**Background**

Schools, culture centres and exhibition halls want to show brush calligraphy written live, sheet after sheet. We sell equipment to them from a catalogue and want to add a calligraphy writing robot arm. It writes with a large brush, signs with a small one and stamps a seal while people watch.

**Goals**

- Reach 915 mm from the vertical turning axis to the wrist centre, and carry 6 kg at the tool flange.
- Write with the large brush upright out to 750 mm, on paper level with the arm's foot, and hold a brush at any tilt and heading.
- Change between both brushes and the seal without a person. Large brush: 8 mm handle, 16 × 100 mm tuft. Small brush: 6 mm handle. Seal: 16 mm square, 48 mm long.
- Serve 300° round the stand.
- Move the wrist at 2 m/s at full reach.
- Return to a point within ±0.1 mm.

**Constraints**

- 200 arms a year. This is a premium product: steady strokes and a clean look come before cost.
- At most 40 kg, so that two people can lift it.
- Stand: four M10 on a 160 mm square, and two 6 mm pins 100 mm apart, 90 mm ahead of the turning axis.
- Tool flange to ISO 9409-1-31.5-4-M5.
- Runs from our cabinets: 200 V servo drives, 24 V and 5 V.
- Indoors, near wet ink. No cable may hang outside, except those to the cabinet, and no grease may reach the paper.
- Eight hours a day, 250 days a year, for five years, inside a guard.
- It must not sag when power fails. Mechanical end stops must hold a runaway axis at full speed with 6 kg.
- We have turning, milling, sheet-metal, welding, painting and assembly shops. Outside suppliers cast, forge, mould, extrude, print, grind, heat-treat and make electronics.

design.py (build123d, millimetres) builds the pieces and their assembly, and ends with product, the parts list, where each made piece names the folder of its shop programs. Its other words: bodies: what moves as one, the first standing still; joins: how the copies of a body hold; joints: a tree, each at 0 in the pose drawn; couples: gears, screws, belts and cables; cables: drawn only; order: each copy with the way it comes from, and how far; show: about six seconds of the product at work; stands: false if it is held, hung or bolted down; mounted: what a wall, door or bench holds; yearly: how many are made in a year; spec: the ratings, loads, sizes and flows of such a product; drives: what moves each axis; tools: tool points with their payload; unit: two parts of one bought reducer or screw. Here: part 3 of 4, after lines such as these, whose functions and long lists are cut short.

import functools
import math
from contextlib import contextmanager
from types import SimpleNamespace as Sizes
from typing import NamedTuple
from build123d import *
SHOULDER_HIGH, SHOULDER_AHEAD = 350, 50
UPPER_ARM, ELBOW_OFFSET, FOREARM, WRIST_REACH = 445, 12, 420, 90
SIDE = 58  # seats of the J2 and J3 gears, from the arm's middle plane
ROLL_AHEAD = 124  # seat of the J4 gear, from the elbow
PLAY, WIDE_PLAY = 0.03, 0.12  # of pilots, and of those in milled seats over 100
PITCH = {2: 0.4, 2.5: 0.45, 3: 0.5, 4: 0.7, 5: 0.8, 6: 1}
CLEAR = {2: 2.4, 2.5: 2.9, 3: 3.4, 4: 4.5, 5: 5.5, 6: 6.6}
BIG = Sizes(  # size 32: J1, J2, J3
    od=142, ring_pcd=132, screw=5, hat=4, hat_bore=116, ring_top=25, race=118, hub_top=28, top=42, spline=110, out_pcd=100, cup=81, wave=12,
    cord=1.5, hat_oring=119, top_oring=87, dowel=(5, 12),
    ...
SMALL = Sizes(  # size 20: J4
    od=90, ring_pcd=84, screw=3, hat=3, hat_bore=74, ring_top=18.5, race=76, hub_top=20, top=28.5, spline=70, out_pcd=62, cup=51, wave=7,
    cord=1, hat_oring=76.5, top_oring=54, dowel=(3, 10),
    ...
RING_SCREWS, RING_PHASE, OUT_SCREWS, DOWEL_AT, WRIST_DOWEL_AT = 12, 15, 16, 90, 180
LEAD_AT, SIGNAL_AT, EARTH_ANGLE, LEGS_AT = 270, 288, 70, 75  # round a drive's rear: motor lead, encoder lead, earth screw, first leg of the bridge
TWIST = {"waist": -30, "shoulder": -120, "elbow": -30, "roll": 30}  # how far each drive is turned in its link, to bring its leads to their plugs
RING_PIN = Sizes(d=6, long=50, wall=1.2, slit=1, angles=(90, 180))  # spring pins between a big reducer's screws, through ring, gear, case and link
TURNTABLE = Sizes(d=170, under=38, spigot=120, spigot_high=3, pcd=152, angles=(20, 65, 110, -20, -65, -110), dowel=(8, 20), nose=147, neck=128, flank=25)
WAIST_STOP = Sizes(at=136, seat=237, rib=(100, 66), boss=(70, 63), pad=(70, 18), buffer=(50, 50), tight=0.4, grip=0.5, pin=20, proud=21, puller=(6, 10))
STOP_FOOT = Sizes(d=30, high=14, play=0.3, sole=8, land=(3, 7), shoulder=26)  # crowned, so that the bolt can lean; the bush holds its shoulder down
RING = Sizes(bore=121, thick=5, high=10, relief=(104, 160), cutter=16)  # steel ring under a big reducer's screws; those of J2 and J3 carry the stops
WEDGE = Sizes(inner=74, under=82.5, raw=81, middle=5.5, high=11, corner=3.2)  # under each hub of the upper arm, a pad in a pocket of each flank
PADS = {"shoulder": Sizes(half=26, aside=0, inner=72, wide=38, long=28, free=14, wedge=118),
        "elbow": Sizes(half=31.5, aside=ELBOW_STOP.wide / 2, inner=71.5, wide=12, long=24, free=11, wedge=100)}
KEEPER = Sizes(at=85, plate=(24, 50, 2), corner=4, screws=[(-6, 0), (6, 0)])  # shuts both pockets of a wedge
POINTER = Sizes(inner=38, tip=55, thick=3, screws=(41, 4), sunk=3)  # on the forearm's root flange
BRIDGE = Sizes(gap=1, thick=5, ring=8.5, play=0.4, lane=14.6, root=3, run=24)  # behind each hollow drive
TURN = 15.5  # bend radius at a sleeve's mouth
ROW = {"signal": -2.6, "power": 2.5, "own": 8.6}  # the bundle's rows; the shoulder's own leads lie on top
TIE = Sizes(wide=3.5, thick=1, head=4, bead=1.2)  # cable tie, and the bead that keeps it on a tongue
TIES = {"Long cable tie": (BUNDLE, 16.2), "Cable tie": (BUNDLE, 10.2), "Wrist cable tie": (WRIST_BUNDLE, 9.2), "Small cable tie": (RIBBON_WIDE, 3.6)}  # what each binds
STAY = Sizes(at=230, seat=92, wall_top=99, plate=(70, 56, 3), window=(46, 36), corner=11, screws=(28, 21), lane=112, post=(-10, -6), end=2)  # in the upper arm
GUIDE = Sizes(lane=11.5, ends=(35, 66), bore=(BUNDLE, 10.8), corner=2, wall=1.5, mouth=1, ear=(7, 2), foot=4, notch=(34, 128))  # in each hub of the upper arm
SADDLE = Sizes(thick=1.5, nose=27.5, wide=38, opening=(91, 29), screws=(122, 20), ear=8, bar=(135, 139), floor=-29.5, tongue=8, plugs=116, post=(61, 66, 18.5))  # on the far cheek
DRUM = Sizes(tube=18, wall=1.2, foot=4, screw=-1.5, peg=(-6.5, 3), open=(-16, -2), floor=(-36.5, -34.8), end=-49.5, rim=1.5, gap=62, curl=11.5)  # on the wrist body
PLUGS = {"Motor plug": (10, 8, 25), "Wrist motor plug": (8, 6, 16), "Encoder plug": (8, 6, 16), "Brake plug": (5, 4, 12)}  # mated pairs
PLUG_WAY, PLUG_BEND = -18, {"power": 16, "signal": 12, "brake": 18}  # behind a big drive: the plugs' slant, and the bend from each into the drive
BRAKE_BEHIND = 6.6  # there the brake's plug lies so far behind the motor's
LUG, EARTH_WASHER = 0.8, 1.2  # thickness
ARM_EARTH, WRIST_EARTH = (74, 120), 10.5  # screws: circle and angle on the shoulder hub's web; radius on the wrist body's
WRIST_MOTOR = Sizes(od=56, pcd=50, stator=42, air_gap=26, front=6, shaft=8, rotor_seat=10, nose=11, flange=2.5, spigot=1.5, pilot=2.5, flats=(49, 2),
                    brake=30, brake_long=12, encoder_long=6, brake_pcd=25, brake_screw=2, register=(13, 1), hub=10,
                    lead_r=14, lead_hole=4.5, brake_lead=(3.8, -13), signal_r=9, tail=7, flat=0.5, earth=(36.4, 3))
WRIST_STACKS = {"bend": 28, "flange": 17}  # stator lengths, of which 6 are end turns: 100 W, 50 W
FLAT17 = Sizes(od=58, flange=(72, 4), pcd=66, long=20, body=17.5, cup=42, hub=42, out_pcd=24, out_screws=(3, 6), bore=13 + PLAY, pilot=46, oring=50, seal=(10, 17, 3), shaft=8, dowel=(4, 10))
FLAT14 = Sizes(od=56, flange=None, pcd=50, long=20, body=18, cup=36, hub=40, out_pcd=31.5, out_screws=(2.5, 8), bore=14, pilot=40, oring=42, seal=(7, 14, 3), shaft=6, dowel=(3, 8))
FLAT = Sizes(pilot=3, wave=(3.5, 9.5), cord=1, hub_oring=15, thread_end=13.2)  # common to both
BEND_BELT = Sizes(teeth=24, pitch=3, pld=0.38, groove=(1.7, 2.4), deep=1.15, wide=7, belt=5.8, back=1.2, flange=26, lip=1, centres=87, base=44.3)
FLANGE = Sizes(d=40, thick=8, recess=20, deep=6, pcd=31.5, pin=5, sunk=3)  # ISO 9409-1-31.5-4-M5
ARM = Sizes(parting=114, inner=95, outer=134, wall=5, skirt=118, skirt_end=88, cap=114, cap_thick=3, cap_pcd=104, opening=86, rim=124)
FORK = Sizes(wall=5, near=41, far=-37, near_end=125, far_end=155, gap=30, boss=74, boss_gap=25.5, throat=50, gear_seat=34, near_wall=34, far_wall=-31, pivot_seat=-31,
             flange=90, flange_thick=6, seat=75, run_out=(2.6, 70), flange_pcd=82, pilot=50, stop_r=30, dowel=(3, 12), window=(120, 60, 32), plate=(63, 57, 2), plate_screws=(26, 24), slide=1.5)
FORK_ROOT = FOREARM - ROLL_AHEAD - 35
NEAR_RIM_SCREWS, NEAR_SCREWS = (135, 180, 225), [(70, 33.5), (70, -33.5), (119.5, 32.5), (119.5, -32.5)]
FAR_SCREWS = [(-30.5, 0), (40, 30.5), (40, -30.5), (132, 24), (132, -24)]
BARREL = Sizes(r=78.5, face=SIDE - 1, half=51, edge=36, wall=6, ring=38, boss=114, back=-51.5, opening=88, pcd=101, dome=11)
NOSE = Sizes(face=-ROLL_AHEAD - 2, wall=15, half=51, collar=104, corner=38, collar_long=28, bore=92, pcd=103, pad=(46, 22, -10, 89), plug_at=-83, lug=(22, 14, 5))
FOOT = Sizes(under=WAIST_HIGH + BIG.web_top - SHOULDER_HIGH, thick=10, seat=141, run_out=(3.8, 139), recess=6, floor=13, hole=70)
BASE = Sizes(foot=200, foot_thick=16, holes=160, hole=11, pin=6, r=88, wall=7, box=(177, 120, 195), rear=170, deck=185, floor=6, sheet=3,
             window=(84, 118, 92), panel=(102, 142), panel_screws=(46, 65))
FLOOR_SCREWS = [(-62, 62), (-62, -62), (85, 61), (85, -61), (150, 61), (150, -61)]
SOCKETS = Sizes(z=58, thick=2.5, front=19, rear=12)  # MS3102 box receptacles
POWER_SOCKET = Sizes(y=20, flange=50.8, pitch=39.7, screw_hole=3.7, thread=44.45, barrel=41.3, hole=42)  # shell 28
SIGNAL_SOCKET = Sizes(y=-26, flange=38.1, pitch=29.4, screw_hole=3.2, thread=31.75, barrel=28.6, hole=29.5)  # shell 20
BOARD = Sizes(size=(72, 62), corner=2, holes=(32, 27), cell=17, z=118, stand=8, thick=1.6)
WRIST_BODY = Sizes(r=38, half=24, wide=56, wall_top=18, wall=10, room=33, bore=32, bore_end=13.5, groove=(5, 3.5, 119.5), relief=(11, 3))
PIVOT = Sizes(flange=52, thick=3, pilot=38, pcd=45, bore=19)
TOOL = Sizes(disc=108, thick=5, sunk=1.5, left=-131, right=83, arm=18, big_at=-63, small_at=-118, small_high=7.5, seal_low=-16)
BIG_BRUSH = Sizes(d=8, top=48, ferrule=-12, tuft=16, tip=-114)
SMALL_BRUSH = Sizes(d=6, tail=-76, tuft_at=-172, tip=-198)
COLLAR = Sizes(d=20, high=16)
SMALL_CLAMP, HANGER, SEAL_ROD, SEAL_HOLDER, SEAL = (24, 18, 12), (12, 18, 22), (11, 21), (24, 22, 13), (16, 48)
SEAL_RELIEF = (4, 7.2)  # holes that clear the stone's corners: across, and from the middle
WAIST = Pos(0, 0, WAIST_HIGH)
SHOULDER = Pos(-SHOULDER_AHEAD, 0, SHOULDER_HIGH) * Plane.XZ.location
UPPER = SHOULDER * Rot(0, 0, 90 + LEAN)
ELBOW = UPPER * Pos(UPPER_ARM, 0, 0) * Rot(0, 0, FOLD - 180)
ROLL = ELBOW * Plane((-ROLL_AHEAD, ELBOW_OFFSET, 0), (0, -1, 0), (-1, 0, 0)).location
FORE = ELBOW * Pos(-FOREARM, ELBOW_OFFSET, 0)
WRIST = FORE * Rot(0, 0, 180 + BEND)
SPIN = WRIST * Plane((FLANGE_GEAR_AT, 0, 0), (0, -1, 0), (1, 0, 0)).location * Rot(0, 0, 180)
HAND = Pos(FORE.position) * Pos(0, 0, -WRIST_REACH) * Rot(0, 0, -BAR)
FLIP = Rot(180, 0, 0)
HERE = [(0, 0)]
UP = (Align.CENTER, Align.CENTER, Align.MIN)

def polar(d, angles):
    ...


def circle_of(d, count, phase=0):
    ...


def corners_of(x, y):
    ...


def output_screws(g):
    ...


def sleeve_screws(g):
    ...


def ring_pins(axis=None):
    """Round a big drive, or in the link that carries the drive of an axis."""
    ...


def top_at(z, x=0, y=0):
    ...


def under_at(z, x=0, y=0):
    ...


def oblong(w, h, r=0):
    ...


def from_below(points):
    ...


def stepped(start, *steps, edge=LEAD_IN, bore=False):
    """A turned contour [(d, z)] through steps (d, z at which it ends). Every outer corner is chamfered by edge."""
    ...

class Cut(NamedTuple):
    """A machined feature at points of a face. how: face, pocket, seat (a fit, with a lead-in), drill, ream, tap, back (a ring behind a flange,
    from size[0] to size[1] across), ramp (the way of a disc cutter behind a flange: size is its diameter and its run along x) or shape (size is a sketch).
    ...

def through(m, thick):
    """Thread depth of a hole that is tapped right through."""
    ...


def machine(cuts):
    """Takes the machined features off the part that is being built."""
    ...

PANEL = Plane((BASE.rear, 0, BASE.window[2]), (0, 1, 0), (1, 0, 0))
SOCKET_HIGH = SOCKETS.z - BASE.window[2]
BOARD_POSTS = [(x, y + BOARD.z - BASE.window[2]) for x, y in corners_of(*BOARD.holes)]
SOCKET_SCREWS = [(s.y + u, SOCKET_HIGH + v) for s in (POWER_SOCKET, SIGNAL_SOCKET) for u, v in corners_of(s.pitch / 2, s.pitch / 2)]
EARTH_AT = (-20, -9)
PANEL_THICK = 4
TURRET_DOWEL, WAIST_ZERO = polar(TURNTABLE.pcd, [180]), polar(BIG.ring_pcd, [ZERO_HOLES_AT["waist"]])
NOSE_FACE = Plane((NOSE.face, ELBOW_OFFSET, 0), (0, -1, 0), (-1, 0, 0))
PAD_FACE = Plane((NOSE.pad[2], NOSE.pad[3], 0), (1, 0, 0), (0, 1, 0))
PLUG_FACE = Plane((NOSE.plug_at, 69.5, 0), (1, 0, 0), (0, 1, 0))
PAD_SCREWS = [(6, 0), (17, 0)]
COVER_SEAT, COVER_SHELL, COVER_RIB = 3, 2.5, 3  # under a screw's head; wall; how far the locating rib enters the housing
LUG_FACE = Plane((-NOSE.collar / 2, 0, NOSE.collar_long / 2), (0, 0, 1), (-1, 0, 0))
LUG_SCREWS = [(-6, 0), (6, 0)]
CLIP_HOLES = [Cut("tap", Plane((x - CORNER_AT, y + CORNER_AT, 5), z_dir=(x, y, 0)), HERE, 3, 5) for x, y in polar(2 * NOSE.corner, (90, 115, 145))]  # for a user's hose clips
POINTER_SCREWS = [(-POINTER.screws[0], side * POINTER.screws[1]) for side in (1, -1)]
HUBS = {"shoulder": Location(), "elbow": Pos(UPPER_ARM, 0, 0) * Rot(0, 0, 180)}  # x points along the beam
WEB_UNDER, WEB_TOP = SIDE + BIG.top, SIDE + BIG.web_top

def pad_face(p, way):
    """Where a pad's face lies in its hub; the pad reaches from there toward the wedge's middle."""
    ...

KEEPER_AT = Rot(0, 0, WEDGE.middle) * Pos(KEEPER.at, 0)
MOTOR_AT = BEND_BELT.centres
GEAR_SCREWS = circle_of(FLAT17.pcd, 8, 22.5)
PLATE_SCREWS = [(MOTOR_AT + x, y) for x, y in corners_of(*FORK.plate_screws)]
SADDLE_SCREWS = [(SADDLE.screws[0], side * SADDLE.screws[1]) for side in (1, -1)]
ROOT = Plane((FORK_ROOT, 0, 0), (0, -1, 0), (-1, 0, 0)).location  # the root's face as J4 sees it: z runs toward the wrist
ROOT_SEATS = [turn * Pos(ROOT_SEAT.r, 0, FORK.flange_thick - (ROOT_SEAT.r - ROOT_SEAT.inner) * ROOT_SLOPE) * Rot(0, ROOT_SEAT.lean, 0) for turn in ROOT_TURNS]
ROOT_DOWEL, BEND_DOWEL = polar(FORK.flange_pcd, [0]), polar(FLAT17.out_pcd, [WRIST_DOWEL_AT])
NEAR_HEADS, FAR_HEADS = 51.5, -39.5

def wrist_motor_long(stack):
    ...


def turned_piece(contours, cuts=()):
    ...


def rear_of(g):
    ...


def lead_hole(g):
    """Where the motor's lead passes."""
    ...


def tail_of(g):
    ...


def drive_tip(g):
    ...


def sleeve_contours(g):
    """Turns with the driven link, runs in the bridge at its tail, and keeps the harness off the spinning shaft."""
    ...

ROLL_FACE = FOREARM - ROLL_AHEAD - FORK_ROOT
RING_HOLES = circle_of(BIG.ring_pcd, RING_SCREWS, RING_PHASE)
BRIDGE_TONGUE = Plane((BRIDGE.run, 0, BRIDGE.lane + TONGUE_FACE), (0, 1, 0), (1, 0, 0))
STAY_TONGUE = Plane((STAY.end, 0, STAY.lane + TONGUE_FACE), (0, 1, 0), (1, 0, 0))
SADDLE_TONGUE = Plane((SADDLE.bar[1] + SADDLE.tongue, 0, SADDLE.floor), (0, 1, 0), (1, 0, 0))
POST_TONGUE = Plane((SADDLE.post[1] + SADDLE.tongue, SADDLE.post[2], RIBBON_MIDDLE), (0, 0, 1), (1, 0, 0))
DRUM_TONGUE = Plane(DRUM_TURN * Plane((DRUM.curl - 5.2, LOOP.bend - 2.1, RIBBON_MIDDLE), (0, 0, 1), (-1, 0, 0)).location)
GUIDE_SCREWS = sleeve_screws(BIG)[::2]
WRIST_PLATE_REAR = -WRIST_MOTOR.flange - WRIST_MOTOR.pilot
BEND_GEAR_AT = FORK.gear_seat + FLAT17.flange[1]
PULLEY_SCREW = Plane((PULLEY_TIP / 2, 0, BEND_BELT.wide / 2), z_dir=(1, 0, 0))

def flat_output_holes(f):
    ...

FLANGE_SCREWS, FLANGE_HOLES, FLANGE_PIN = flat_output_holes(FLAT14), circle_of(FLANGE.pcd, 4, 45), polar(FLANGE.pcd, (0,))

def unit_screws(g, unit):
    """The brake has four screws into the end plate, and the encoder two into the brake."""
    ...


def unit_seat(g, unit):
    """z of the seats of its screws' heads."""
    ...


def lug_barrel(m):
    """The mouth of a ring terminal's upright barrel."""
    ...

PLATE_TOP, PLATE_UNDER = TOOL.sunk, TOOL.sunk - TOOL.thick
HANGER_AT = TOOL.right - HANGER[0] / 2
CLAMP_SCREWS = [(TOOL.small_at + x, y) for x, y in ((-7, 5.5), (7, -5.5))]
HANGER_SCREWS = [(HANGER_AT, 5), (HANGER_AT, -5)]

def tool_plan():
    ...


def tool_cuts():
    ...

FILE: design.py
def make_tool_plate():
    with BuildPart() as part:
        extrude(tool_plan().moved(Pos(0, 0, PLATE_UNDER)), amount=TOOL.thick)
        machine(tool_cuts())
    return part.part


def brush_collar_contours():
    return stepped(-TOOL.thick, (12 - PLAY, 0), (COLLAR.d, COLLAR.high)), stepped(-TOOL.thick, (BIG_BRUSH.d + 0.2, COLLAR.high), edge=0.3, bore=True)


COLLAR_SCREW = Cut("tap", Plane((0, COLLAR.d / 2, COLLAR.high / 2), z_dir=(0, 1, 0)), HERE, 4, through(4, 6.5))


def make_brush_collar():
    return turned_piece(brush_collar_contours(), [COLLAR_SCREW])


def small_clamp_cuts():
    long, _, high = SMALL_CLAMP
    axis = TOOL.small_high - PLATE_TOP
    return [Cut("drill", Plane((long / 2, 0, axis), z_dir=(1, 0, 0)), HERE, SMALL_BRUSH.d + 0.2, long), Cut("tap", top_at(high), HERE, 3, 5),
            Cut("tap", under_at(0), from_below([(x - TOOL.small_at, y) for x, y in CLAMP_SCREWS]), 3, 6.5)]


def make_brush_clamp():
    with BuildPart() as part:
        Box(*SMALL_CLAMP, align=UP)
        machine(small_clamp_cuts())
    return part.part


def hanger_cuts():
    """z = 0 is the top of the hanger."""
    return [Cut("tap", top_at(0), [(0, y) for _, y in HANGER_SCREWS], 3, 6.5),
            Cut("tap", Plane((HANGER[0] / 2, 0, TOOL.seal_low - PLATE_UNDER), z_dir=(1, 0, 0)), HERE, 6, through(6, HANGER[0]))]


def make_seal_hanger():
    with BuildPart() as part:
        Box(*HANGER, align=(Align.CENTER, Align.CENTER, Align.MAX))
        machine(hanger_cuts())
    return part.part


ROD_STUD = 9


def seal_rod_contours():
    d, long = SEAL_ROD
    return [(4.8, -ROD_STUD), (6, 0.6 - ROD_STUD), (6, -2), (4.6, -2), (4.6, 0), *stepped(0, (d, long))], ()


def seal_rod_cuts():
    return [Cut("tap", top_at(SEAL_ROD[1]), HERE, 4, 9)]


def make_seal_rod():
    return turned_piece(seal_rod_contours(), seal_rod_cuts())


def seal_holder_cuts():
    """z runs from the rod toward the seal; x points up."""
    long, wide, deep = SEAL_HOLDER
    mouth = top_at(long)
    return {"corners": [Cut("pocket", mouth, corners_of(SEAL_RELIEF[1], SEAL_RELIEF[1]), SEAL_RELIEF[0], deep)],
            "mouth": [Cut("shape", mouth, HERE, oblong(SEAL[0] + 0.2, SEAL[0] + 0.2, 2.6), deep), Cut("pocket", mouth.offset(-deep), HERE, 8, 5, deep),
                      Cut("drill", mouth.offset(-deep - 5), HERE, CLEAR[4], long - deep - 5)],
            "top": [Cut("tap", Plane((wide / 2, 0, long - deep + 4), z_dir=(1, 0, 0)), HERE, 3, through(3, 3))]}


def make_seal_holder():
    long, wide, _ = SEAL_HOLDER
    with BuildPart() as part:
        Box(wide, wide, long, align=UP)
        machine(sum(seal_holder_cuts().values(), []))
    return part.part


def make_seal_stone():
    with BuildPart() as part:
        with BuildSketch():
            RectangleRounded(SEAL[0], SEAL[0], 0.3)
        extrude(amount=SEAL[1])
    return part.part


def make_tuft(root, belly, long):
    """Hair that swells from the ferrule and closes in a point, along -z."""
    with BuildPart() as part:
        with BuildSketch(Plane.XZ):
            with BuildLine():
                Spline((root / 2, 0), (belly / 2, -0.3 * long), (0.36 * belly, -0.68 * long), (0.5, -long))
                Polyline((0.5, -long), (0, -long), (0, 0), (root / 2, 0))
            make_face()
        revolve()
    return part.part


def make_big_handle():
    b = BIG_BRUSH
    return turned_piece((stepped(b.ferrule, (b.tuft - 3, PLATE_UNDER - 1), (b.d, b.top)), ()))


def make_small_handle():
    return turned_piece((stepped(0, (SMALL_BRUSH.d, SMALL_BRUSH.tail - SMALL_BRUSH.tuft_at)), ()))


# ================================================================ parts list
PIECES, PLACES, BODIES, JOINS, ORDER = {}, {}, {"base": []}, [], []
OPEN_STEPS = [ORDER]
BLACK_SCREWS = ("Screw M5x10", "Button screw M3x8")
CAST, ALU, STEEL, NYLON = "aluminium A356", "aluminium 6061-T6", "steel C45", "PA12"


def made(name, material, finish, **more):
    PIECES[name] = {"folder": name.lower().replace(" ", "_"), "material": material, "finish": finish, **more}


def bought(name, sold_as, **more):
    PIECES[name] = {"bought": sold_as, **more}


def threads(points, m, z0, z1, male=False):
    return [{"male": male, "d": m, "pitch": PITCH[m], "from": [x, y, z0], "to": [x, y, z1]} for x, y in points]


for name in ("Base", "Turret", "Upper arm", "Elbow housing", "Forearm"):  # the foundry delivers them in temper T6: 540 C, quench, 155 C
    made(name, CAST, "white paint")
for name in ("Turntable", "Arm cap", "Roll collar", "Wrist body", "Flange motor case", "Zero plate"):
    made(name, ALU, "white paint")
# Cases, but for J6's, and end plates are left bare, and no seat is painted, so that the earth passes from each lug to the stator's case and to the link.
for name in ("Drive case", "Roll case", "End plate", "Roll end plate", "Roll flange", "Bend motor case", "Wrist end plate", "Gear cap", "Idle pivot",
             "Tool plate", "Brush collar", "Brush clamp", "Seal hanger", "Seal holder"):
    made(name, ALU, "aluminium")
for name in ("Drive shaft", "Roll shaft", "Bend motor shaft", "Flange motor shaft", "Bend input shaft"):
    made(name, STEEL, "blackened steel")
for name in ("Tool flange", "Seal rod"):
    made(name, "stainless steel 303", "stainless steel")
for name in ("Stop bolt", "Shoulder stop ring", "Elbow stop ring"):
    made(name, "alloy steel 42CrMo4", "zinc steel")
for name in ("Floor plate", "Connector plate", "Bend motor plate", "Pad keeper"):
    made(name, "mild steel S235", "zinc steel")
made("Washer ring", "mild steel S235", "blackened steel")
made("Zero pointer", "mild steel S235", "white paint")
made("Motor cover", "ABS V0", "white plastic")
for name in ("Belt cover", "Cable cover", "Harness stay"):
    made(name, NYLON, "white paint")
for name in ("Harness bridge", "Roll bridge", "Harness guide", "Plug saddle", "Cable drum"):
    made(name, NYLON, "black plastic")
for name in ("Cable sleeve", "Roll sleeve"):
    made(name, "acetal (POM)", "white plastic")
made("Encoder board", "FR4", "green plastic")

# A reducer comes with its grease and its output seal, and its outer ring is painted with the arm; its teeth and rollers are left out
GEAR_PARTS = ("flexspline", "outer ring", "inner ring", "circular spline", "wave generator")
for kind, g, sold_as, grams in (("Main", BIG, "32-100", (260, 760, 880, 400, 270)), ("Shoulder", BIG, "32-120", (260, 760, 880, 400, 270)), ("Roll", SMALL, "20-80", (70, 200, 240, 100, 70))):
    for part, mass in zip(GEAR_PARTS, grams):
        bought(f"{kind} {part}", f"strain wave reducer SHG-{sold_as}, hollow, with crossed-roller bearing", material="steel", grams=mass,
               finish="blackened steel" if part in ("flexspline", "inner ring", "circular spline") else "white paint" if part == "outer ring" else "steel")
    PIECES[f"{kind} inner ring"]["threads"] = threads(output_screws(g), g.screw, g.hub_top, g.hub_top - 3.2 * g.screw)
# The flat units have the ratings of their size, and a housing and screw circles as a gear maker supplies them to order, not those of one catalogue
for kind, f, sold_as, grams in (("Bend", FLAT17, "17, 80 : 1", (200, 90, 45)), ("Flange", FLAT14, "14, 50 : 1", (175, 75, 32))):
    for part, mass in zip(("gear housing", "flexspline", "wave generator"), grams):
        bought(f"{kind} {part}", f"flat strain wave reducer, size {sold_as}, with crossed-roller bearing and output seal", material="steel", finish="steel", grams=mass)
    PIECES[f"{kind} flexspline"]["threads"] = threads(flat_output_holes(f), f.out_screws[0], f.long, FLAT.thread_end)
for kind, sold_as, grams in (*[(kind, "85 x 35, 200 V 750 W 2.39 N m", (720, 230)) for kind in ("Waist", "Shoulder", "Elbow")], ("Roll", "60 x 24, 200 V 200 W 0.64 N m", (270, 60)),
                             ("Bend", "42 x 28, 200 V 100 W 0.32 N m", (150, 80)), ("Flange", "42 x 17, 200 V 50 W 0.16 N m", (90, 46))):
    bought(f"{kind} stator", f"frameless servo motor {sold_as}", material="steel", finish="copper", grams=grams[0])
    bought(f"{kind} rotor", f"frameless servo motor {sold_as}", material="steel", finish="nickel", grams=grams[1])
for kind, g, brake, grams in (("Main", BIG, "80 x 16, 2.5 N m 24 V 9 W", (350, 70, 55, 35)), ("Roll", SMALL, "56 x 12, 0.5 N m 24 V 5 W", (130, 25, 25, 12)),
                              ("Wrist", WRIST_MOTOR, "30 x 12, 0.2 N m 24 V 3 W", (45, 8, 9, 4))):
    for part, mass in zip(("brake", "brake disc"), grams):
        bought(f"{kind} {part}", f"spring-applied brake {brake}, with flying leads", material="steel", finish="blackened steel", grams=mass)
    for part, mass in zip(("encoder", "encoder ring"), grams[2:]):
        bought(f"{kind} {part}", f"hollow multi-turn absolute encoder {brake.split()[0]} mm, 17 bit, 5 V", material="PBT-GF30", finish="blue plastic", grams=mass)
    PIECES[f"{kind} brake"]["threads"] = threads(unit_screws(g, "encoder"), g.brake_screw, -g.brake_long, 6.5 - g.brake_long)
BEARINGS = {"6808": (40, 52, 7), "6805": (25, 37, 7), "688": (8, 16, 5), "686": (6, 13, 5)}
for number in BEARINGS:
    for ring, mass in (("outer", 21), ("inner", 12)):
        more = {"material": "steel", "finish": "steel", "grams": mass} if number == "6808" else {}
        bought(f"Bearing {number} {ring}", "ball bearing 6808-2RS, 40 x 52 x 7" if more else f"BEARING {number}", **more)
for size in (BIG.seal, BIG.out_seal, SMALL.seal, SMALL.out_seal, FLAT17.seal, FLAT14.seal):
    bought(f"Lip seal {size[0]}", "radial shaft seal {} x {} x {} NBR".format(*size), material="rubber NBR", finish="black rubber", grams=round(size[0] / 5))
for g in (BIG, SMALL):
    for bore in (g.hat_oring, g.top_oring):
        bought(f"O-ring {int(bore)}", f"ORING {bore}x{g.cord}")
for bore in (FLAT17.oring, FLAT14.oring, FLAT.hub_oring):
    bought(f"O-ring {bore}", f"ORING {bore}x{FLAT.cord}")
for kind, g in (("Main", BIG), ("Roll", SMALL), ("Wrist", WRIST_MOTOR)):
    bought(f"{kind} lead bush", f"insulating cable bush, bore {g.lead_hole}", material="PA6", finish="black plastic", grams=0.1)
bought("Bend pulley", "timing pulley 24-3GT for a 6 mm belt, bore 8, tapped M3", material="aluminium", finish="aluminium", grams=7,
       threads=[{"male": False, "d": 3, "pitch": PITCH[3], "from": list(PULLEY_SCREW.origin), "to": [WRIST_MOTOR.shaft / 2, 0, BEND_BELT.wide / 2]}])
bought("Bend belt", "timing belt 246-3GT-6", material="rubber CR", finish="black rubber", grams=4)
bought("Stop pin", "hardened pin 4 m6 x 14, ISO 8734", material="steel", finish="steel", grams=1.4)
bought("Stop buffer", "urethane bush 50.4 x 19.5 x 50, 95 Shore A", material="TPU", finish="orange plastic", grams=100)
bought("Stop pad", "urethane pad 38 x 28 x 11, 95 Shore A", material="TPU", finish="orange plastic", grams=14)
bought("Elbow stop pad", "urethane pad 24 x 12 x 11, 72 Shore D", material="TPU", finish="orange plastic", grams=4)
for d, long in (BIG.dowel, SMALL.dowel, FLAT17.dowel, FLAT14.dowel):
    bought(f"Diamond pin {d}x{long}", f"hardened diamond locating pin {d} x {long}, shank ground to s6, head {d - PLAY:g}", material="steel", finish="steel", grams=round(0.005 * d * d * long, 1))
bought("Spring pin", "slotted spring pin ISO 8752, 6 x 50", material="steel", finish="blackened steel", grams=6.5)
bought("Power socket", "panel socket MS3102A28-21P, 37 poles, 500 V 13 A, keyed", material="aluminium", finish="nickel", grams=75)
bought("Signal socket", "panel socket MS3102A20-29P, 17 poles, keyed", material="aluminium", finish="nickel", grams=40)
# Each plug is drawn in one with its socket
bought("Motor plug", "keyed plug and socket with latch, 4 poles, 250 V 5 A, 15 A peak", material="PA6", finish="white plastic", grams=3)
bought("Wrist motor plug", "keyed plug and socket with latch, 4 poles, 250 V 2 A, 5 A peak", material="PA6", finish="white plastic", grams=1)
bought("Brake plug", "keyed plug and socket with latch, 2 poles, 50 V 2 A", material="PA6", finish="red plastic", grams=0.3)
bought("Encoder plug", "keyed plug and socket with latch, 6 poles, one for the screen, 30 V", material="PA6", finish="black plastic", grams=1)
for m in (3, 4):
    bought(f"Earth lug M{m}", f"ring terminal M{m}, bent 90 degrees", material="copper", finish="nickel", grams=m / 5)
for name, size in (("Earth washer", "A 4.3"), ("Small earth washer", "A 3.2")):
    bought(name, f"serrated washer {size}, DIN 6798", material="steel", finish="zinc steel", grams=0.2)
for name in TIES:
    bought(name, "cable tie 3.5 x 140", material="PA6", finish="white plastic", grams=0.4)
bought("Board spacer", "hexagon spacer M3 x 8, male-female", material="brass", finish="brass", grams=1.5, threads=threads(HERE, 3, 0, -PANEL_THICK, True) + threads(HERE, 3, BOARD.stand, 2))
bought("Nut M3", "ISO4032 M3")
bought("Big brush handle", "calligraphy brush, large, 16 x 100 tuft", material="bamboo", finish="bamboo", grams=5)
bought("Big brush tuft", "calligraphy brush, large, 16 x 100 tuft", material="felt", finish="black felt", grams=8)
bought("Small brush handle", "calligraphy brush, small, 5 x 26 tuft", material="bamboo", finish="dark brown paint", grams=3)
bought("Small brush tuft", "calligraphy brush, small, 5 x 26 tuft", material="felt", finish="black felt", grams=0.5)
bought("Seal stone", "soapstone seal 16 x 16 x 48", material="stone", finish="ivory plastic", grams=32)


# ================================================================ assembly, in its order
# Every screw gets medium thread locker, but for the earth screws; socket caps in the reducers are class 12.9, the M5 tightened to 6 N m.
# The screws of the motor covers have a dry nylon patch instead, since the liquid cracks ABS.
def way_of(frame, way):
    return [round(v, 6) for v in (frame * Pos(*way)).position - frame.position]


def copy(name, body, place):
    PLACES.setdefault(name, []).append(place)
    BODIES.setdefault(body, []).append(f"{name}-{len(PLACES[name])}")
    return BODIES[body][-1]


def put(names, frame, side=1, travel=60):
    """One step of the order: the copies come along z of the frame, from that side."""
    OPEN_STEPS[-1].append({"put": names, "from": way_of(frame, (0, 0, side)), "travel": travel} if OPEN_STEPS[-1] else {"put": names})


def fit(name, body, place, side=1, travel=60, **joins):
    """A copy and its step; press= or glue= names the copy that holds it."""
    it = copy(name, body, place)
    put([it], place, side, travel)
    JOINS.extend([it, other, how] for how, other in joins.items())
    return it


def fit_unit(parts, frame, side=1, travel=60):
    """The parts (name, body, place) of one bought unit, in one step."""
    names = [copy(*part) for part in parts]
    put(names, frame, side, travel)
    return names


def screws(m, long, body, face, points, standard="ISO4762"):
    name = {"ISO4762": "Screw", "ISO7380": "Button screw", "ISO4026": "Set screw"}[standard] + f" M{m}x{long}"
    bought(name, f"{standard} M{m}x{long}", finish="blackened steel" if name in BLACK_SCREWS else "zinc steel")
    put([copy(name, body, face * Pos(*p)) for p in points], face, 1, long + 8)


def dowel(d, long, body, place, side, holder):
    """m6 in an H7 hole that is open behind it, so it is set with retaining compound."""
    bought(f"Dowel {d}x{long}", f"ISO2338 {d}x{long}")
    return fit(f"Dowel {d}x{long}", body, place, side, long + 4, glue=holder)


@contextmanager
def bench(name, frame, side=1, travel=150):
    """What is put in here is built aside, and then goes in as one."""
    OPEN_STEPS.append([])
    yield
    steps = OPEN_STEPS.pop()
    OPEN_STEPS[-1].append({"group": name, "steps": steps})
    put(["@" + name], frame, side, travel)


def at(frame, z, flip=False):
    return frame * Pos(0, 0, z) * (FLIP if flip else Location())


def bearing(number, place, side, outer_body, inner_body, travel=90):
    return fit_unit([(f"Bearing {number} outer", outer_body, place), (f"Bearing {number} inner", inner_body, place)], place, side, travel)


def pressed(*pairs):
    JOINS.extend([a, b, "press"] for a, b in pairs)


def bonded(*pairs):
    """With retaining compound; on bearings, brake hubs, encoder rings and wave generators a medium one, which lets go under a puller."""
    JOINS.extend([a, b, "glue"] for a, b in pairs)


def motor_kit(kind, frame, fixed, rotor, case, shaft):
    stator, magnets = fit_unit([(f"{kind} stator", fixed, frame), (f"{kind} rotor", rotor, frame)], frame, -1, 110)
    bonded((stator, case), (magnets, shaft))


def brake_and_encoder(kind, g, frame, fixed, rotor, shaft, plate):
    fit(f"{kind} lead bush", fixed, frame * Pos(*lead_hole(g)[0]), -1, 35, glue=plate)
    for unit, turning, z, long in (("brake", "brake disc", 0, g.brake_long + 4), ("encoder", "encoder ring", -g.brake_long, 8)):
        _, hub = fit_unit([(f"{kind} {unit}", fixed, at(frame, z)), (f"{kind} {turning}", rotor, at(frame, z))], frame, -1, 35)
        bonded((hub, shaft))
        screws(g.brake_screw, long, fixed, at(frame, z + unit_seat(g, unit), True), unit_screws(g, unit))


def lug_on(face, d, angle):
    return face * Rot(0, 0, angle) * Pos(d / 2, 0)


def earth_lug(name, m, body, place):
    """A serrated washer, the lug, and a screw that holds nothing else."""
    fit("Earth washer" if m == 4 else "Small earth washer", body, place, 1, 30)
    lug = at(place, EARTH_WASHER)
    EARTHS[name] = (body, lug * Pos(*lug_barrel(m)))
    fit(f"Earth lug M{m}", body, lug, 1, 30)
    screws(m, 8 if m == 4 else 6, body, at(lug, LUG), HERE)


def plug(axis, kind, body, frame, end, heading, *moves):
    """The pair that parts a motor, a brake or an encoder from the harness, lying flat in the frame from the motor's end. moves: its way out."""
    name = {"signal": "Encoder plug", "brake": "Brake plug", "power": "Motor plug" if axis in BIG_DRIVES else "Wrist motor plug"}[kind]
    place = frame * Pos(*end) * Rot(0, 0, heading) * Plane.YZ.location
    PAIRS[axis, kind] = (body, place, PLUGS[name][2])
    OPEN_STEPS[-1].append({"put": [copy(name, body, place)], "path": [way_of(frame, move) for move in moves]})


def tie(name, body, tip, holder):
    JOINS.append([copy(name, body, tip * Pos(0, 0, -TIE.bead)), holder, "tie"])
    OPEN_STEPS[-1].append({"put": JOINS[-1][:1], "in_place": "tied"})


def drive_frame(axis):
    return LINKS[axis][1] * Rot(0, 0, TWIST[axis])


def lead_exit(axis, kind):
    """Where a hollow drive's lead leaves its rear, in the link's frame."""
    g = BIG if axis in BIG_DRIVES else SMALL
    spot = {"power": lead_hole(g)[0], "signal": polar(2 * g.signal_r, [SIGNAL_AT])[0], "brake": g.brake_lead}[kind]
    return tuple((Rot(0, 0, TWIST[axis]) * Pos(*spot)).position)[:2]

def hollow_drive(axis):
    """Case, shaft, bearings and seal; then the frameless motor, brake, encoder and bridge."""
    (fixed, link), frame, rotor = LINKS[axis], drive_frame(axis), ROTORS[axis]
    g, number, kind = (BIG, "6808", "Main") if axis in BIG_DRIVES else (SMALL, "6805", "Roll")
    case_name, shaft_name, plate_name, bridge_name = ("Drive case", "Drive shaft", "End plate", "Harness bridge") if g is BIG else ("Roll case", "Roll shaft", "Roll end plate", "Roll bridge")
    rear_face = at(frame, rear_of(g), True)
    with bench(f"{axis} drive", frame):
        case = fit(case_name, fixed, frame)
        front = bearing(number, at(frame, -g.wall), -1, fixed, rotor)
        shaft = fit(shaft_name, rotor, frame, -1, 110)
        fit(f"Lip seal {g.journal}", fixed, at(frame, g.boss_top - g.seal[2] - 0.5), press=case)
        motor_kit(axis.title(), at(frame, -g.stator_front), fixed, rotor, case, shaft)
        rear = bearing(number, at(frame, 2 - g.case_end - g.bearing_wide), -1, fixed, rotor)
        plate = fit(plate_name, fixed, frame, -1)
        bonded((front[0], case), (rear[0], plate))
        pressed((front[1], shaft), (rear[1], shaft))
        screws(g.plate_screw, 16 if g is BIG else 14, fixed, rear_face, circle_of(g.plate_pcd, 4))
        earth_lug(axis, g.earth[1], fixed, lug_on(rear_face, g.earth[0], EARTH_ANGLE))
        brake_and_encoder(kind, g, at(frame, rear_of(g)), fixed, rotor, shaft, plate)
        back = at(link if g is BIG else frame * Rot(0, 0, LEGS_AT - 45), tail_of(g), True)
        BRIDGES[axis] = (back * BRIDGE_TONGUE.location, fit(bridge_name, fixed, back, 1, 40))
        screws(g.brake_screw, 35 if g is BIG else 30, fixed, at(back, BRIDGE.gap + BRIDGE.thick), circle_of(g.leg_pcd, 4, 45))
    return shaft


def hollow_gear(axis, out, moving, shaft, ring_frame=None):
    """The reducer with its O-rings and its ring of screws and pins. out: the frame of the driven link."""
    (fixed, link), frame = LINKS[axis], drive_frame(axis)
    g, kind = (SMALL, "Roll") if axis == "roll" else (BIG, "Shoulder" if axis == "shoulder" else "Main")
    fit(f"O-ring {int(g.hat_oring)}", fixed, at(frame, 0.385 * g.cord))
    seats = ((fixed, frame), (fixed, frame), (moving, out), (moving, out), (ROTORS[axis], frame))
    parts = fit_unit([(f"{kind} {part}", *seat) for part, seat in zip(GEAR_PARTS, seats)], frame)
    bonded((parts[4], shaft))
    if g is BIG:
        ring = at(ring_frame or link, g.ring_top)
        fit("Washer ring" if axis == "waist" else f"{axis.title()} stop ring", fixed, ring, 1, 30)
        screws(5, 50, fixed, at(ring, RING.thick), RING_HOLES)
        for spot in ring_pins(axis):
            fit("Spring pin", fixed, at(ring, RING.thick) * Pos(*spot), 1, RING_PIN.long + 8, press=parts[1])
    else:
        screws(3, 30, fixed, at(frame, g.ring_top), circle_of(g.ring_pcd, RING_SCREWS, RING_PHASE))
    fit(f"O-ring {int(g.top_oring)}", moving, at(out, g.top - 0.385 * g.cord), 1, 15)
    GEARS[axis] = [parts[4], parts[0 if axis == "elbow" else 3]]


def output_pin(gear, face, moving, link, angle=DOWEL_AT):
    """Pressed into the bare link on the bench, its lands along the screw circle; no press force passes through the gear's bearing."""
    fit("Diamond pin {}x{}".format(*gear.dowel), moving, face * Rot(0, 0, angle) * Pos(gear.out_pcd / 2, 0), -1, 25, press=link)


def close_output(g, out, moving, link):
    """The screws into the gear, the shaft seal and the cable sleeve; in the upper arm, the harness guide too."""
    screws(g.screw, *((35, moving, at(out, g.web_top)) if g is BIG else (20, moving, at(out, ROLL_FACE - 3.5))), output_screws(g))
    fit(f"Lip seal {g.out_seal[0]}", moving, at(out, drive_tip(g), True), -1, 45, press=link)
    fit("Cable sleeve" if g is BIG else "Roll sleeve", moving, out, 1, 170)
    guided = GUIDE_SCREWS * (moving == "upper arm")
    if guided:
        OPEN_STEPS[-1].append({"put": [copy("Harness guide", moving, out)], "path": [way_of(out, (-28, 0, 0)), way_of(out, (0, 0, 35))]})
        screws(3, 8, moving, at(out, g.web_top + 2 + GUIDE.ear[1]), guided, "ISO7380")
    screws(3, 6, moving, at(out, g.web_top + 2), [spot for spot in sleeve_screws(g) if spot not in guided], "ISO7380")


def wrist_motor(axis, frame, fixed, rotor):
    m, kind, rear = WRIST_MOTOR, axis.title(), -wrist_motor_long(WRIST_STACKS[axis])
    case = fit(f"{kind} motor case", fixed, frame)
    front = bearing("688", at(frame, -m.front), -1, fixed, rotor)
    shaft = fit(f"{kind} motor shaft", rotor, frame, -1)
    motor_kit(kind, at(frame, -m.front), fixed, rotor, case, shaft)
    back = bearing("688", at(frame, rear + m.spigot - 5), -1, fixed, rotor)
    plate = fit("Wrist end plate", fixed, at(frame, rear), -1)
    bonded((front[0], case), (back[0], plate))
    pressed((front[1], shaft), (back[1], shaft))
    brake_and_encoder("Wrist", m, at(frame, rear + WRIST_PLATE_REAR), fixed, rotor, shaft, plate)
    return case, shaft


def set_screw(m, long, body, piece, face, tip):
    """A set screw in a tapped cross hole, its tip so far from the axis."""
    screws(m, long, body, at(piece * face.location, tip + long - face.origin.dot(face.z_dir)), HERE, "ISO4026")


GEARS, PAIRS, EARTHS, BRIDGES = {}, {}, {}, {}
ON_FLAT = WRIST_MOTOR.shaft / 2 - WRIST_MOTOR.flat
SHOULDER_GEAR, SHOULDER_OUT = at(SHOULDER, SIDE), at(UPPER, SIDE)
ELBOW_GEAR, ELBOW_OUT = at(ELBOW, SIDE) * Rot(0, 0, 180), at(UPPER * HUBS["elbow"], SIDE)
BIG_DRIVES = ("waist", "shoulder", "elbow")
LINKS = {"waist": ("base", WAIST), "shoulder": ("turret", SHOULDER_GEAR), "elbow": ("elbow", ELBOW_GEAR), "roll": ("elbow", ROLL)}  # what carries each hollow drive; x: its tongue
ROTORS = {"waist": "waist input", "shoulder": "shoulder rotor", "elbow": "elbow rotor", "roll": "roll rotor"}
BEND_MOTOR, FLANGE_MOTOR = at(FORE, FORK.near) * Pos(MOTOR_AT, 0) * Rot(0, 0, 90), SPIN * Rot(0, 0, -90)
REAR_LANE = tail_of(BIG) - BRIDGE.lane
REAR = PANEL.location
BOARD_FACE = at(REAR, -BOARD.stand) * Pos(0, BOARD.z - BASE.window[2]) * FLIP

# Base and J1
base, stop = fit("Base", "base", Location()), Pos(WAIST_STOP.at, 0, WAIST_STOP.seat - WAIST_STOP.buffer[1])
fit("Stop bolt", "base", at(stop, -STOP_FOOT.high), 1, 70)
fit("Stop buffer", "base", stop, 1, 75, press=base)
hollow_gear("waist", WAIST, "turret", hollow_drive("waist"))
with bench("turntable", WAIST, 1, 60):
    table = fit("Turntable", "turret", WAIST)
    output_pin(BIG, at(WAIST, BIG.top), "turret", table)
    dowel(*TURNTABLE.dowel, "turret", at(WAIST, TURNTABLE.under + 1) * Pos(*TURRET_DOWEL[0]), 1, table)
close_output(BIG, WAIST, "turret", table)

# Turret, J2 and upper arm
put([copy("Turret", "turret", SHOULDER)], WAIST)
screws(6, 20, "turret", at(WAIST, BIG.web_top + FOOT.thick), polar(TURNTABLE.pcd, TURNTABLE.angles))
hollow_gear("shoulder", SHOULDER_OUT, "upper arm", hollow_drive("shoulder"))
with bench("upper arm", UPPER):
    arm = fit("Upper arm", "upper arm", UPPER)
    for out in (SHOULDER_OUT, ELBOW_OUT):
        output_pin(BIG, at(out, BIG.top), "upper arm", arm)
    for axis, name in (("shoulder", "Stop pad"), ("elbow", "Elbow stop pad")):
        hub = at(UPPER * HUBS[axis], WEDGE.under)
        for way in (-1, 1):
            put([copy(name, "upper arm", at(hub * pad_face(PADS[axis], way), WEDGE.high / 2, way > 0))], UPPER, -1, 20)
            bonded((BODIES["upper arm"][-1], arm))
        fit("Pad keeper", "upper arm", hub * KEEPER_AT * FLIP, 1, 15)
        screws(4, 10, "upper arm", at(hub * KEEPER_AT * FLIP, KEEPER.plate[2]), KEEPER.screws, "ISO7380")
close_output(BIG, SHOULDER_OUT, "upper arm", arm)
earth_lug("upper arm", 3, "upper arm", lug_on(at(UPPER, WEB_TOP), *ARM_EARTH))

# Elbow with J3 and J4
with bench("elbow", ELBOW, -1):
    fit("Elbow housing", "elbow", ELBOW)
    hollow_gear("elbow", ELBOW_OUT, "upper arm", hollow_drive("elbow"), at(ELBOW, SIDE))
    hollow_gear("roll", ROLL, "forearm", hollow_drive("roll"))
    with bench("roll flange", ROLL, 1, 60):
        flange = fit("Roll flange", "forearm", ROLL)
        output_pin(SMALL, at(ROLL, SMALL.top), "forearm", flange)
        dowel(*FORK.dowel, "forearm", at(ROLL, ROLL_FACE + 5 - FORK.dowel[1]) * Pos(*ROOT_DOWEL[0]), 1, flange)
    close_output(SMALL, ROLL, "forearm", flange)
    collar = ELBOW * NOSE_FACE.location
    fit("Roll collar", "elbow", collar)
    screws(3, 30, "elbow", at(collar, NOSE.collar_long - 5), circle_of(NOSE.pcd, 4, 45))
    fit("Zero plate", "elbow", collar * LUG_FACE.location, 1, 15)
    screws(3, 10, "elbow", at(collar * LUG_FACE.location, NOSE.lug[2]), LUG_SCREWS, "ISO7380")
    for hole in CLIP_HOLES:
        screws(3, 4, "elbow", collar * hole.face.location, HERE, "ISO7380")
    screws(5, 10, "elbow", ELBOW * PAD_FACE.location, PAD_SCREWS)  # close the holes for a user's bracket
    screws(4, 6, "elbow", ELBOW * PLUG_FACE.location, HERE, "ISO7380")
close_output(BIG, ELBOW_OUT, "upper arm", arm)

# Forearm with J5, wrist with J6
with bench("forearm", ROLL):
    fork = fit("Forearm", "forearm", FORE)
    fit("Zero pointer", "forearm", at(FORE * ROOT, FORK.flange_thick), 1, 10)
    screws(2.5, 6, "forearm", at(FORE * ROOT, POINTER.sunk, True), POINTER_SCREWS)
    gear, hub = at(FORE, BEND_GEAR_AT, True), at(WRIST, BEND_GEAR_AT, True)
    with bench("wrist body", SPIN, 1, 100):
        body = fit("Wrist body", "wrist", WRIST)
        output_pin(FLAT17, at(hub, FLAT17.long), "wrist", body, WRIST_DOWEL_AT)
    with bench("bend gear", FORE):
        cap = fit("Gear cap", "forearm", gear)
        outer = bearing("688", at(gear, -5), 1, "forearm", "bend input", 25)
        fit(f"Lip seal {FLAT17.seal[0]}", "forearm", gear, 1, 15, press=cap)
        shaft = fit("Bend input shaft", "bend input", gear)
        fit(f"O-ring {FLAT17.oring}", "forearm", at(gear, 0.385 * FLAT.cord), 1, 25)
        parts = fit_unit([("Bend gear housing", "forearm", gear), ("Bend flexspline", "wrist", hub), ("Bend wave generator", "bend input", gear)], gear)
        inner = bearing("686", at(gear, FLAT17.long - 5), 1, "wrist", "bend input", 20)
        pressed((inner[1], shaft), (outer[1], shaft))  # the shaft's pulley end stands on the anvil
        bonded((parts[2], shaft), (outer[0], cap), (inner[0], parts[1]))
        fit(f"O-ring {FLAT.hub_oring}", "wrist", at(hub, FLAT17.long - 0.385 * FLAT.cord), 1, 10)
        place = at(FORE, BEND_BELT.base + BEND_BELT.lip)
        fit("Bend pulley", "bend input", place, 1, 20)
        set_screw(3, 5, "bend input", place, PULLEY_SCREW, ON_FLAT)
    GEARS["bend"] = [parts[2], parts[1]]
    screws(3, 14, "forearm", at(FORE, FORK.near), GEAR_SCREWS)
    web = at(WRIST, WRIST_BODY.wall_top - WRIST_BODY.wall, True)
    screws(3, 16, "wrist", web, flat_output_holes(FLAT17))
    earth_lug("flange", 3, "wrist", web * Pos(WRIST_EARTH, 0) * Rot(0, 0, 90))
    with bench("flange motor", SPIN):
        case, shaft = wrist_motor("flange", FLANGE_MOTOR, "wrist", "flange rotor")
        fit(f"Lip seal {FLAT14.seal[0]}", "wrist", SPIN, 1, 20, press=case)
    fit(f"O-ring {FLAT14.oring}", "wrist", at(SPIN, 0.385 * FLAT.cord), 1, 20)
    down = at(HAND, FLANGE.thick, True)
    parts = fit_unit([("Flange gear housing", "wrist", SPIN), ("Flange flexspline", "tool", at(down, -FLAT14.long)), ("Flange wave generator", "flange rotor", FLANGE_MOTOR)], SPIN)
    bonded((parts[2], shaft))
    GEARS["flange"] = [parts[2], parts[1]]
    screws(3, 55, "wrist", at(SPIN, FLAT14.body), circle_of(FLAT14.pcd, 4, 45))
    with bench("tool flange", down, 1, 20):
        output_pin(FLAT14, down, "tool", fit("Tool flange", "tool", down), WRIST_DOWEL_AT)
    screws(FLAT14.out_screws[0], 10, "tool", at(down, FLANGE.thick - FLANGE.sunk), FLANGE_SCREWS)
    idle = bearing("6805", at(FORE, -WRIST_BODY.half), -1, "wrist", "forearm", 30)
    pivot, face = fit("Idle pivot", "forearm", FORE, -1, 30), FORK.pivot_seat - PIVOT.thick
    bonded((idle[0], body))
    pressed((idle[1], pivot))
    screws(3, 8, "forearm", at(FORE, face, True), circle_of(PIVOT.pcd, 4, 45))
    reel = fit("Cable drum", "wrist", WRIST, -1, 60)
    screws(3, 8, "wrist", at(web, DRUM.foot), [(DRUM.screw, 0)], "ISO7380")
    tie("Small cable tie", "wrist", WRIST * DRUM_TONGUE.location, reel)
    fit("Stop pin", "forearm", at(FORE, FORK.far + 1.5) * Pos(FORK.stop_r, 0), -1, 18, glue=fork)  # J5 stop, in the wrist body's groove
    plate = at(FORE, FORK.near) * Pos(MOTOR_AT, 0)
    with bench("bend motor", FORE):
        wrist_motor("bend", BEND_MOTOR, "forearm", "bend motor")
        fit("Bend motor plate", "forearm", plate, 1, 20)
        screws(3, 45, "forearm", at(plate, FORK.plate[2]), circle_of(WRIST_MOTOR.pcd, 4, 45))
        end = at(BEND_MOTOR, -wrist_motor_long(WRIST_STACKS["bend"]))
        rear = at(end, -WRIST_MOTOR.flange, True)
        put([copy("Nut M3", "forearm", rear * Pos(*p)) for p in circle_of(WRIST_MOTOR.pcd, 4, 45)], rear, 1, 30)
        earth_lug("bend", WRIST_MOTOR.earth[1], "forearm", lug_on(at(end, WRIST_PLATE_REAR, True), WRIST_MOTOR.earth[0], 0))
        place = at(BEND_MOTOR, BEND_BELT.base + BEND_BELT.wide - FORK.near, True)
        fit("Bend pulley", "bend motor", place, -1, 20)
        set_screw(3, 5, "bend motor", place, PULLEY_SCREW, ON_FLAT)
    # The belt is endless: it is looped over the motor's pulley and slid onto the other while the motor stands forward in its slots
    OPEN_STEPS[-1].append({"put": [copy("Bend belt", "forearm", at(FORE, BEND_BELT.base + BEND_BELT.lip + 0.1))], "in_place": "wound"})
    screws(3, 8, "forearm", at(FORE, FORK.near + FORK.plate[2]), PLATE_SCREWS)
for seat in ROOT_SEATS:
    screws(3, 14, "forearm", FORE * ROOT * seat, HERE)

# Harness, connector plate and covers
stay = UPPER * Pos(STAY.at, 0)
with bench("harness stay", stay, -1, 40):  # tied outside, on a bight of the loom that is drawn out of the hand hole while both its ends are still free
    tie("Cable tie", "upper arm", stay * STAY_TONGUE.location, fit("Harness stay", "upper arm", stay))
screws(3, 10, "upper arm", at(stay, STAY.seat - STAY.plate[2], True), corners_of(*STAY.screws), "ISO7380")
for axis in BIG_DRIVES:  # above the floor plate, and behind the motor covers
    body, link = LINKS[axis]
    rows = {kind: ROW["own"] + 1 if axis == "shoulder" else ROW[kind] for kind in ("power", "signal")}
    for kind, row in {**rows, "brake": rows["power"] + BRAKE_BEHIND}.items():
        (x, y), ((dx, dy),) = lead_exit(axis, kind), polar(2 * PLUG_BEND[kind], [PLUG_WAY])
        plug(axis, kind, body, link, (x + dx, y + dy, REAR_LANE - row), PLUG_WAY, *[(-4, 14, 0)] * (axis == "elbow"), (0, 0, -130 if axis == "waist" else -40))
for kind, low in (("signal", 0), ("power", 6.6)):
    plug("roll", kind, "elbow", ELBOW_GEAR, (45, 8.8, REAR_LANE - ROW["signal"] - low), 180, (-4, 0, 0), (0, 0, -40))
plug("roll", "brake", "elbow", ELBOW_GEAR, (49, 17.5, REAR_LANE - ROW["power"]), 180, (-12, 0, 0), (0, 0, -40))
saddle = fit("Plug saddle", "forearm", FORE, -1, 30)
screws(3, 8, "forearm", at(FORE, FORK.far - SADDLE.thick, True), SADDLE_SCREWS, "ISO7380")
tie("Wrist cable tie", "forearm", FORE * SADDLE_TONGUE.location, saddle)
for axis, layer in (("bend", 1), ("flange", 0)):  # behind the cable cover
    for kind, y, high in (("signal", -4.3, 6.6), ("power", 4.3, 6.6), ("brake", 11.5, 4.6)):
        plug(axis, kind, "forearm", FORE, (SADDLE.plugs, y, SADDLE.floor + 2.3 + layer * high), 0, (0, 0, -35))
tie("Small cable tie", "forearm", FORE * POST_TONGUE.location, saddle)
for axis in BIG_DRIVES:
    tie("Cable tie" if axis == "elbow" else "Long cable tie", LINKS[axis][0], *BRIDGES[axis])
for out in (SHOULDER_OUT, ELBOW_OUT):
    cap = at(out, ARM.outer - ARM.cap_thick - SIDE)
    fit("Arm cap", "upper arm", cap, 1, 15)
    screws(3, 8, "upper arm", at(cap, ARM.cap_thick - 1.7), circle_of(ARM.cap_pcd, 4, 45), "ISO7380")
for link, frame in (("turret", SHOULDER), ("elbow", ELBOW)):
    fit("Motor cover", link, at(frame, BARREL.back, True), 1, 20)
    screws(4, 10, link, at(frame, BARREL.back - COVER_SEAT, True), circle_of(BARREL.pcd, 4, 45))
fit("Belt cover", "forearm", FORE, 1, 25)
screws(3, 25, "forearm", at(FORE, NEAR_HEADS), polar(FLAT17.pcd, NEAR_RIM_SCREWS))
screws(3, 16, "forearm", at(FORE, NEAR_HEADS), NEAR_SCREWS)
fit("Cable cover", "forearm", FORE, -1, 25)
screws(3, 8, "forearm", at(FORE, FAR_HEADS, True), FAR_SCREWS, "ISO7380")
with bench("connector plate", REAR):
    fit("Connector plate", "base", REAR)
    for name, s in (("Power socket", POWER_SOCKET), ("Signal socket", SIGNAL_SOCKET)):
        fit(name, "base", at(REAR, PANEL_THICK) * Pos(s.y, SOCKET_HIGH), 1, 25)
    screws(3, 6, "base", at(REAR, PANEL_THICK + SOCKETS.thick), SOCKET_SCREWS, "ISO7380")
    earth_lug("base", 4, "base", REAR * Pos(*EARTH_AT) * FLIP * Rot(0, 0, -90))
    put([copy("Board spacer", "base", REAR * Pos(*p) * FLIP) for p in BOARD_POSTS], REAR, -1, 15)
    fit("Encoder board", "base", BOARD_FACE, 1, 15)
    screws(3, 6, "base", at(BOARD_FACE, BOARD.thick), corners_of(*BOARD.holes), "ISO7380")
screws(4, 10, "base", at(REAR, PANEL_THICK), corners_of(*BASE.panel_screws))
fit("Floor plate", "base", Pos(0, 0, BASE.floor - BASE.sheet), -1, 15)
screws(4, 8, "base", at(Location(), BASE.floor - BASE.sheet, True), FLOOR_SCREWS, "ISO7380")

# Tool
ALONG_BAR = Plane((0, 0, 0), (0, 0, 1), (1, 0, 0)).location
with bench("tool", HAND, -1, 60):
    plate = fit("Tool plate", "tool", HAND)
    dowel(FLANGE.pin, 8, "tool", at(HAND, PLATE_UNDER) * Pos(*FLANGE_PIN[0]), 1, plate)
    place = at(HAND, PLATE_TOP) * Pos(TOOL.big_at, 0)
    fit("Brush collar", "tool", place, 1, 20, glue=plate)
    brush = HAND * Pos(TOOL.big_at, 0)
    fit_unit([("Big brush handle", "tool", brush), ("Big brush tuft", "tool", at(brush, BIG_BRUSH.ferrule))], HAND, -1)
    set_screw(4, 6, "tool", place, COLLAR_SCREW.face, BIG_BRUSH.d / 2)
    fit("Brush clamp", "tool", at(HAND, PLATE_TOP) * Pos(TOOL.small_at, 0), 1, 15)
    screws(3, 10, "tool", at(HAND, PLATE_UNDER, True), from_below(CLAMP_SCREWS))
    brush = HAND * Pos(SMALL_BRUSH.tuft_at, 0, TOOL.small_high) * ALONG_BAR
    fit_unit([("Small brush handle", "tool", brush), ("Small brush tuft", "tool", brush)], brush, -1, 70)
    screws(3, 8, "tool", at(HAND, TOOL.small_high + SMALL_BRUSH.d / 2 + 8), [(TOOL.small_at, 0)])
    fit("Seal hanger", "tool", at(HAND, PLATE_UNDER) * Pos(HANGER_AT, 0), -1, 15)
    screws(3, 10, "tool", at(HAND, PLATE_TOP), HANGER_SCREWS)
    rod = HAND * Pos(TOOL.right, 0, TOOL.seal_low) * ALONG_BAR
    fit("Seal rod", "tool", rod, 1, 15)
    holder = at(rod, SEAL_ROD[1])
    floor = SEAL_HOLDER[0] - SEAL_HOLDER[2]
    fit("Seal holder", "tool", holder, 1, 15)
    screws(4, 12, "tool", at(holder, floor - 5), HERE)
    fit("Seal stone", "tool", at(holder, floor), 1, 20)
    screws(3, 6, "tool", at(holder * seal_holder_cuts()["top"][0].face.location, 6 - (SEAL_HOLDER[1] - SEAL[0]) / 2), HERE)
screws(5, 10, "tool", at(HAND, PLATE_UNDER, True), FLANGE_HOLES)


# ================================================================ harness
def via(body, frame, *points):
    """Points (place, heading) of a cable in a frame."""
    return [[body, [round(v, 2) for v in (frame * Pos(*p)).position], way_of(frame, Vector(*way).normalized())] for p, way in points]


def jog(a, b, way):
    """An S-bend of two arcs between parallel runs."""
    return [(a, way), (tuple((Vector(*a) + Vector(*b)) / 2), tuple((chord := (Vector(*b) - Vector(*a)).normalized()) * 2 * chord.dot(Vector(*way)) - Vector(*way))), (b, way)]


def backward(points):
    return [(p, tuple(-v for v in way)) for p, way in points[::-1]]


X, Y, Z, BACK, DOWN = (1, 0, 0), (0, 1, 0), (0, 0, 1), (-1, 0, 0), (0, 0, -1)
LANES = {"elbow": 7.6, "bend": 2.2, "flange": -2.4, "roll": -7.8}
OWN_LANES, EARTH_LANE = {"power": 4.6, "signal": -4.2}, (10.4, -0.7)  # the shoulder's leads; the upper arm's earth core, with its row
WRIST_ROW = 2.3  # four leads through J4
POWER_D, SIGNAL_D = {"waist": 6, "shoulder": 6, "elbow": 6, "roll": 4.5, "bend": 4.5, "flange": 4.5}, 4
BOARD_OUTLETS = {axis: (-22, 19 - 7.6 * k) for k, axis in enumerate(("shoulder", "flange", "waist", "bend", "roll", "elbow"))}
BOARD_INLET = (-4, 22)


def rear_turn(u, v):
    return [((BRIDGE.run + 2, u, REAR_LANE - v), BACK), ((TURN, u, REAR_LANE - v), BACK), ((-v, u, REAR_LANE + TURN), Z)]


def front_turn(u, v):
    level = BIG.web_top + GUIDE.lane
    return [((-v, u, level - TURN), Z), ((TURN, u, level + v), X), ((GUIDE.ends[1], u, level + v), X)]


def spot_in(frame, place):
    return tuple((frame.inverse() * place).position)


def u_turn(a, b, way):
    """Half a circle from a run along way to one that comes back."""
    across = Vector(*b) - Vector(*a)
    return [(a, way), (tuple(Vector(*a) + across / 2 + Vector(*way) * across.length / 2), tuple(across)), (b, tuple(-v for v in way))]


INSIDE = BASE.rear + PANEL_THICK - SOCKETS.rear  # the sockets' rear


def trunk(start, u, v):
    """From the connector plate, through J1's sleeve and the turret, to the tie behind J2."""
    way = via("base", Location(), (start, BACK)) + via("base", WAIST, *rear_turn(u, v))
    level = SIDE + REAR_LANE - v
    return way + via("turret", SHOULDER, ((SHOULDER_AHEAD + u, FOOT.under + 5, -v), Y), ((SHOULDER_AHEAD + 9 + u, -36, level + 16), (0.05, 1, -0.3)),
                     ((SHOULDER_AHEAD + 0.7 * u, 0.7 * u - 9, level + 7), (-1, 1, -0.4)))


def lead(axis, kind):
    """The way of one axis's power or encoder lead, from the base to its plug."""
    k, (body, pair, long) = list(BOARD_OUTLETS).index(axis), PAIRS[axis, kind]
    socket = (INSIDE, POWER_SOCKET.y + 7 * (k % 2), SOCKETS.z + 7 * (k // 2 - 1))
    start = socket if kind == "power" else tuple((at(BOARD_FACE, BOARD.thick) * Pos(*BOARD_OUTLETS[axis])).position)
    mouth = at(pair, long)
    end = via(body, mouth, ((0, 0, 0), DOWN))
    if axis == "waist":
        x, y, z = mouth.position
        return via(body, Location(), (start, BACK), ((x + 14, y - 2.3, z), BACK)) + end
    if axis == "shoulder":
        return trunk(start, OWN_LANES[kind], ROW["own"]) + via(body, SHOULDER_GEAR, ((BRIDGE.run - 3, OWN_LANES[kind], REAR_LANE - ROW["own"]), BACK)) + end
    u, v = LANES[axis], ROW[kind]
    way = trunk(start, u, v) + via("turret", SHOULDER_GEAR, *rear_turn(u, v)) + via("upper arm", SHOULDER_OUT, *front_turn(u, v))
    way += via("upper arm", UPPER, *[((STAY.at + x, u, STAY.lane + v), X) for x in (-15, 10)])
    way += via("upper arm", ELBOW_OUT, *backward(front_turn(-u, v))) + via("elbow", ELBOW_GEAR, *backward(rear_turn(-u, v))[:2])
    if axis == "elbow":
        (x, y, z), slant = spot_in(ELBOW_GEAR, mouth), math.radians(PLUG_WAY)
        r = (-u - y) / (1 + math.cos(slant))
        x -= r * math.sin(slant)
        return way + via(body, ELBOW_GEAR, ((x, -u, z), X), ((x + r, -u - r, z), (0, -1, 0))) + end
    if axis == "roll":
        return way + end
    y, z = WRIST_ROW * (1 if axis == "bend" else -1), WRIST_ROW * (-1 if kind == "power" else 1)
    sleeve = -ROLL_AHEAD - sleeve_contours(SMALL)[0][0][1]
    way += via("elbow", ELBOW, *jog((-32 - v / 2, u, SIDE + REAR_LANE - v), (sleeve, ELBOW_OFFSET + y, z), BACK))
    tip, tied = SADDLE_TONGUE.origin.X, SADDLE.floor + 2 * WRIST_ROW + y
    return way + via("forearm", FORE, ((FORK_ROOT - 10, -z, y), BACK), ((tip + 2, -z, tied), BACK), *jog((tip - 3, -z, tied), spot_in(FORE, mouth), BACK))
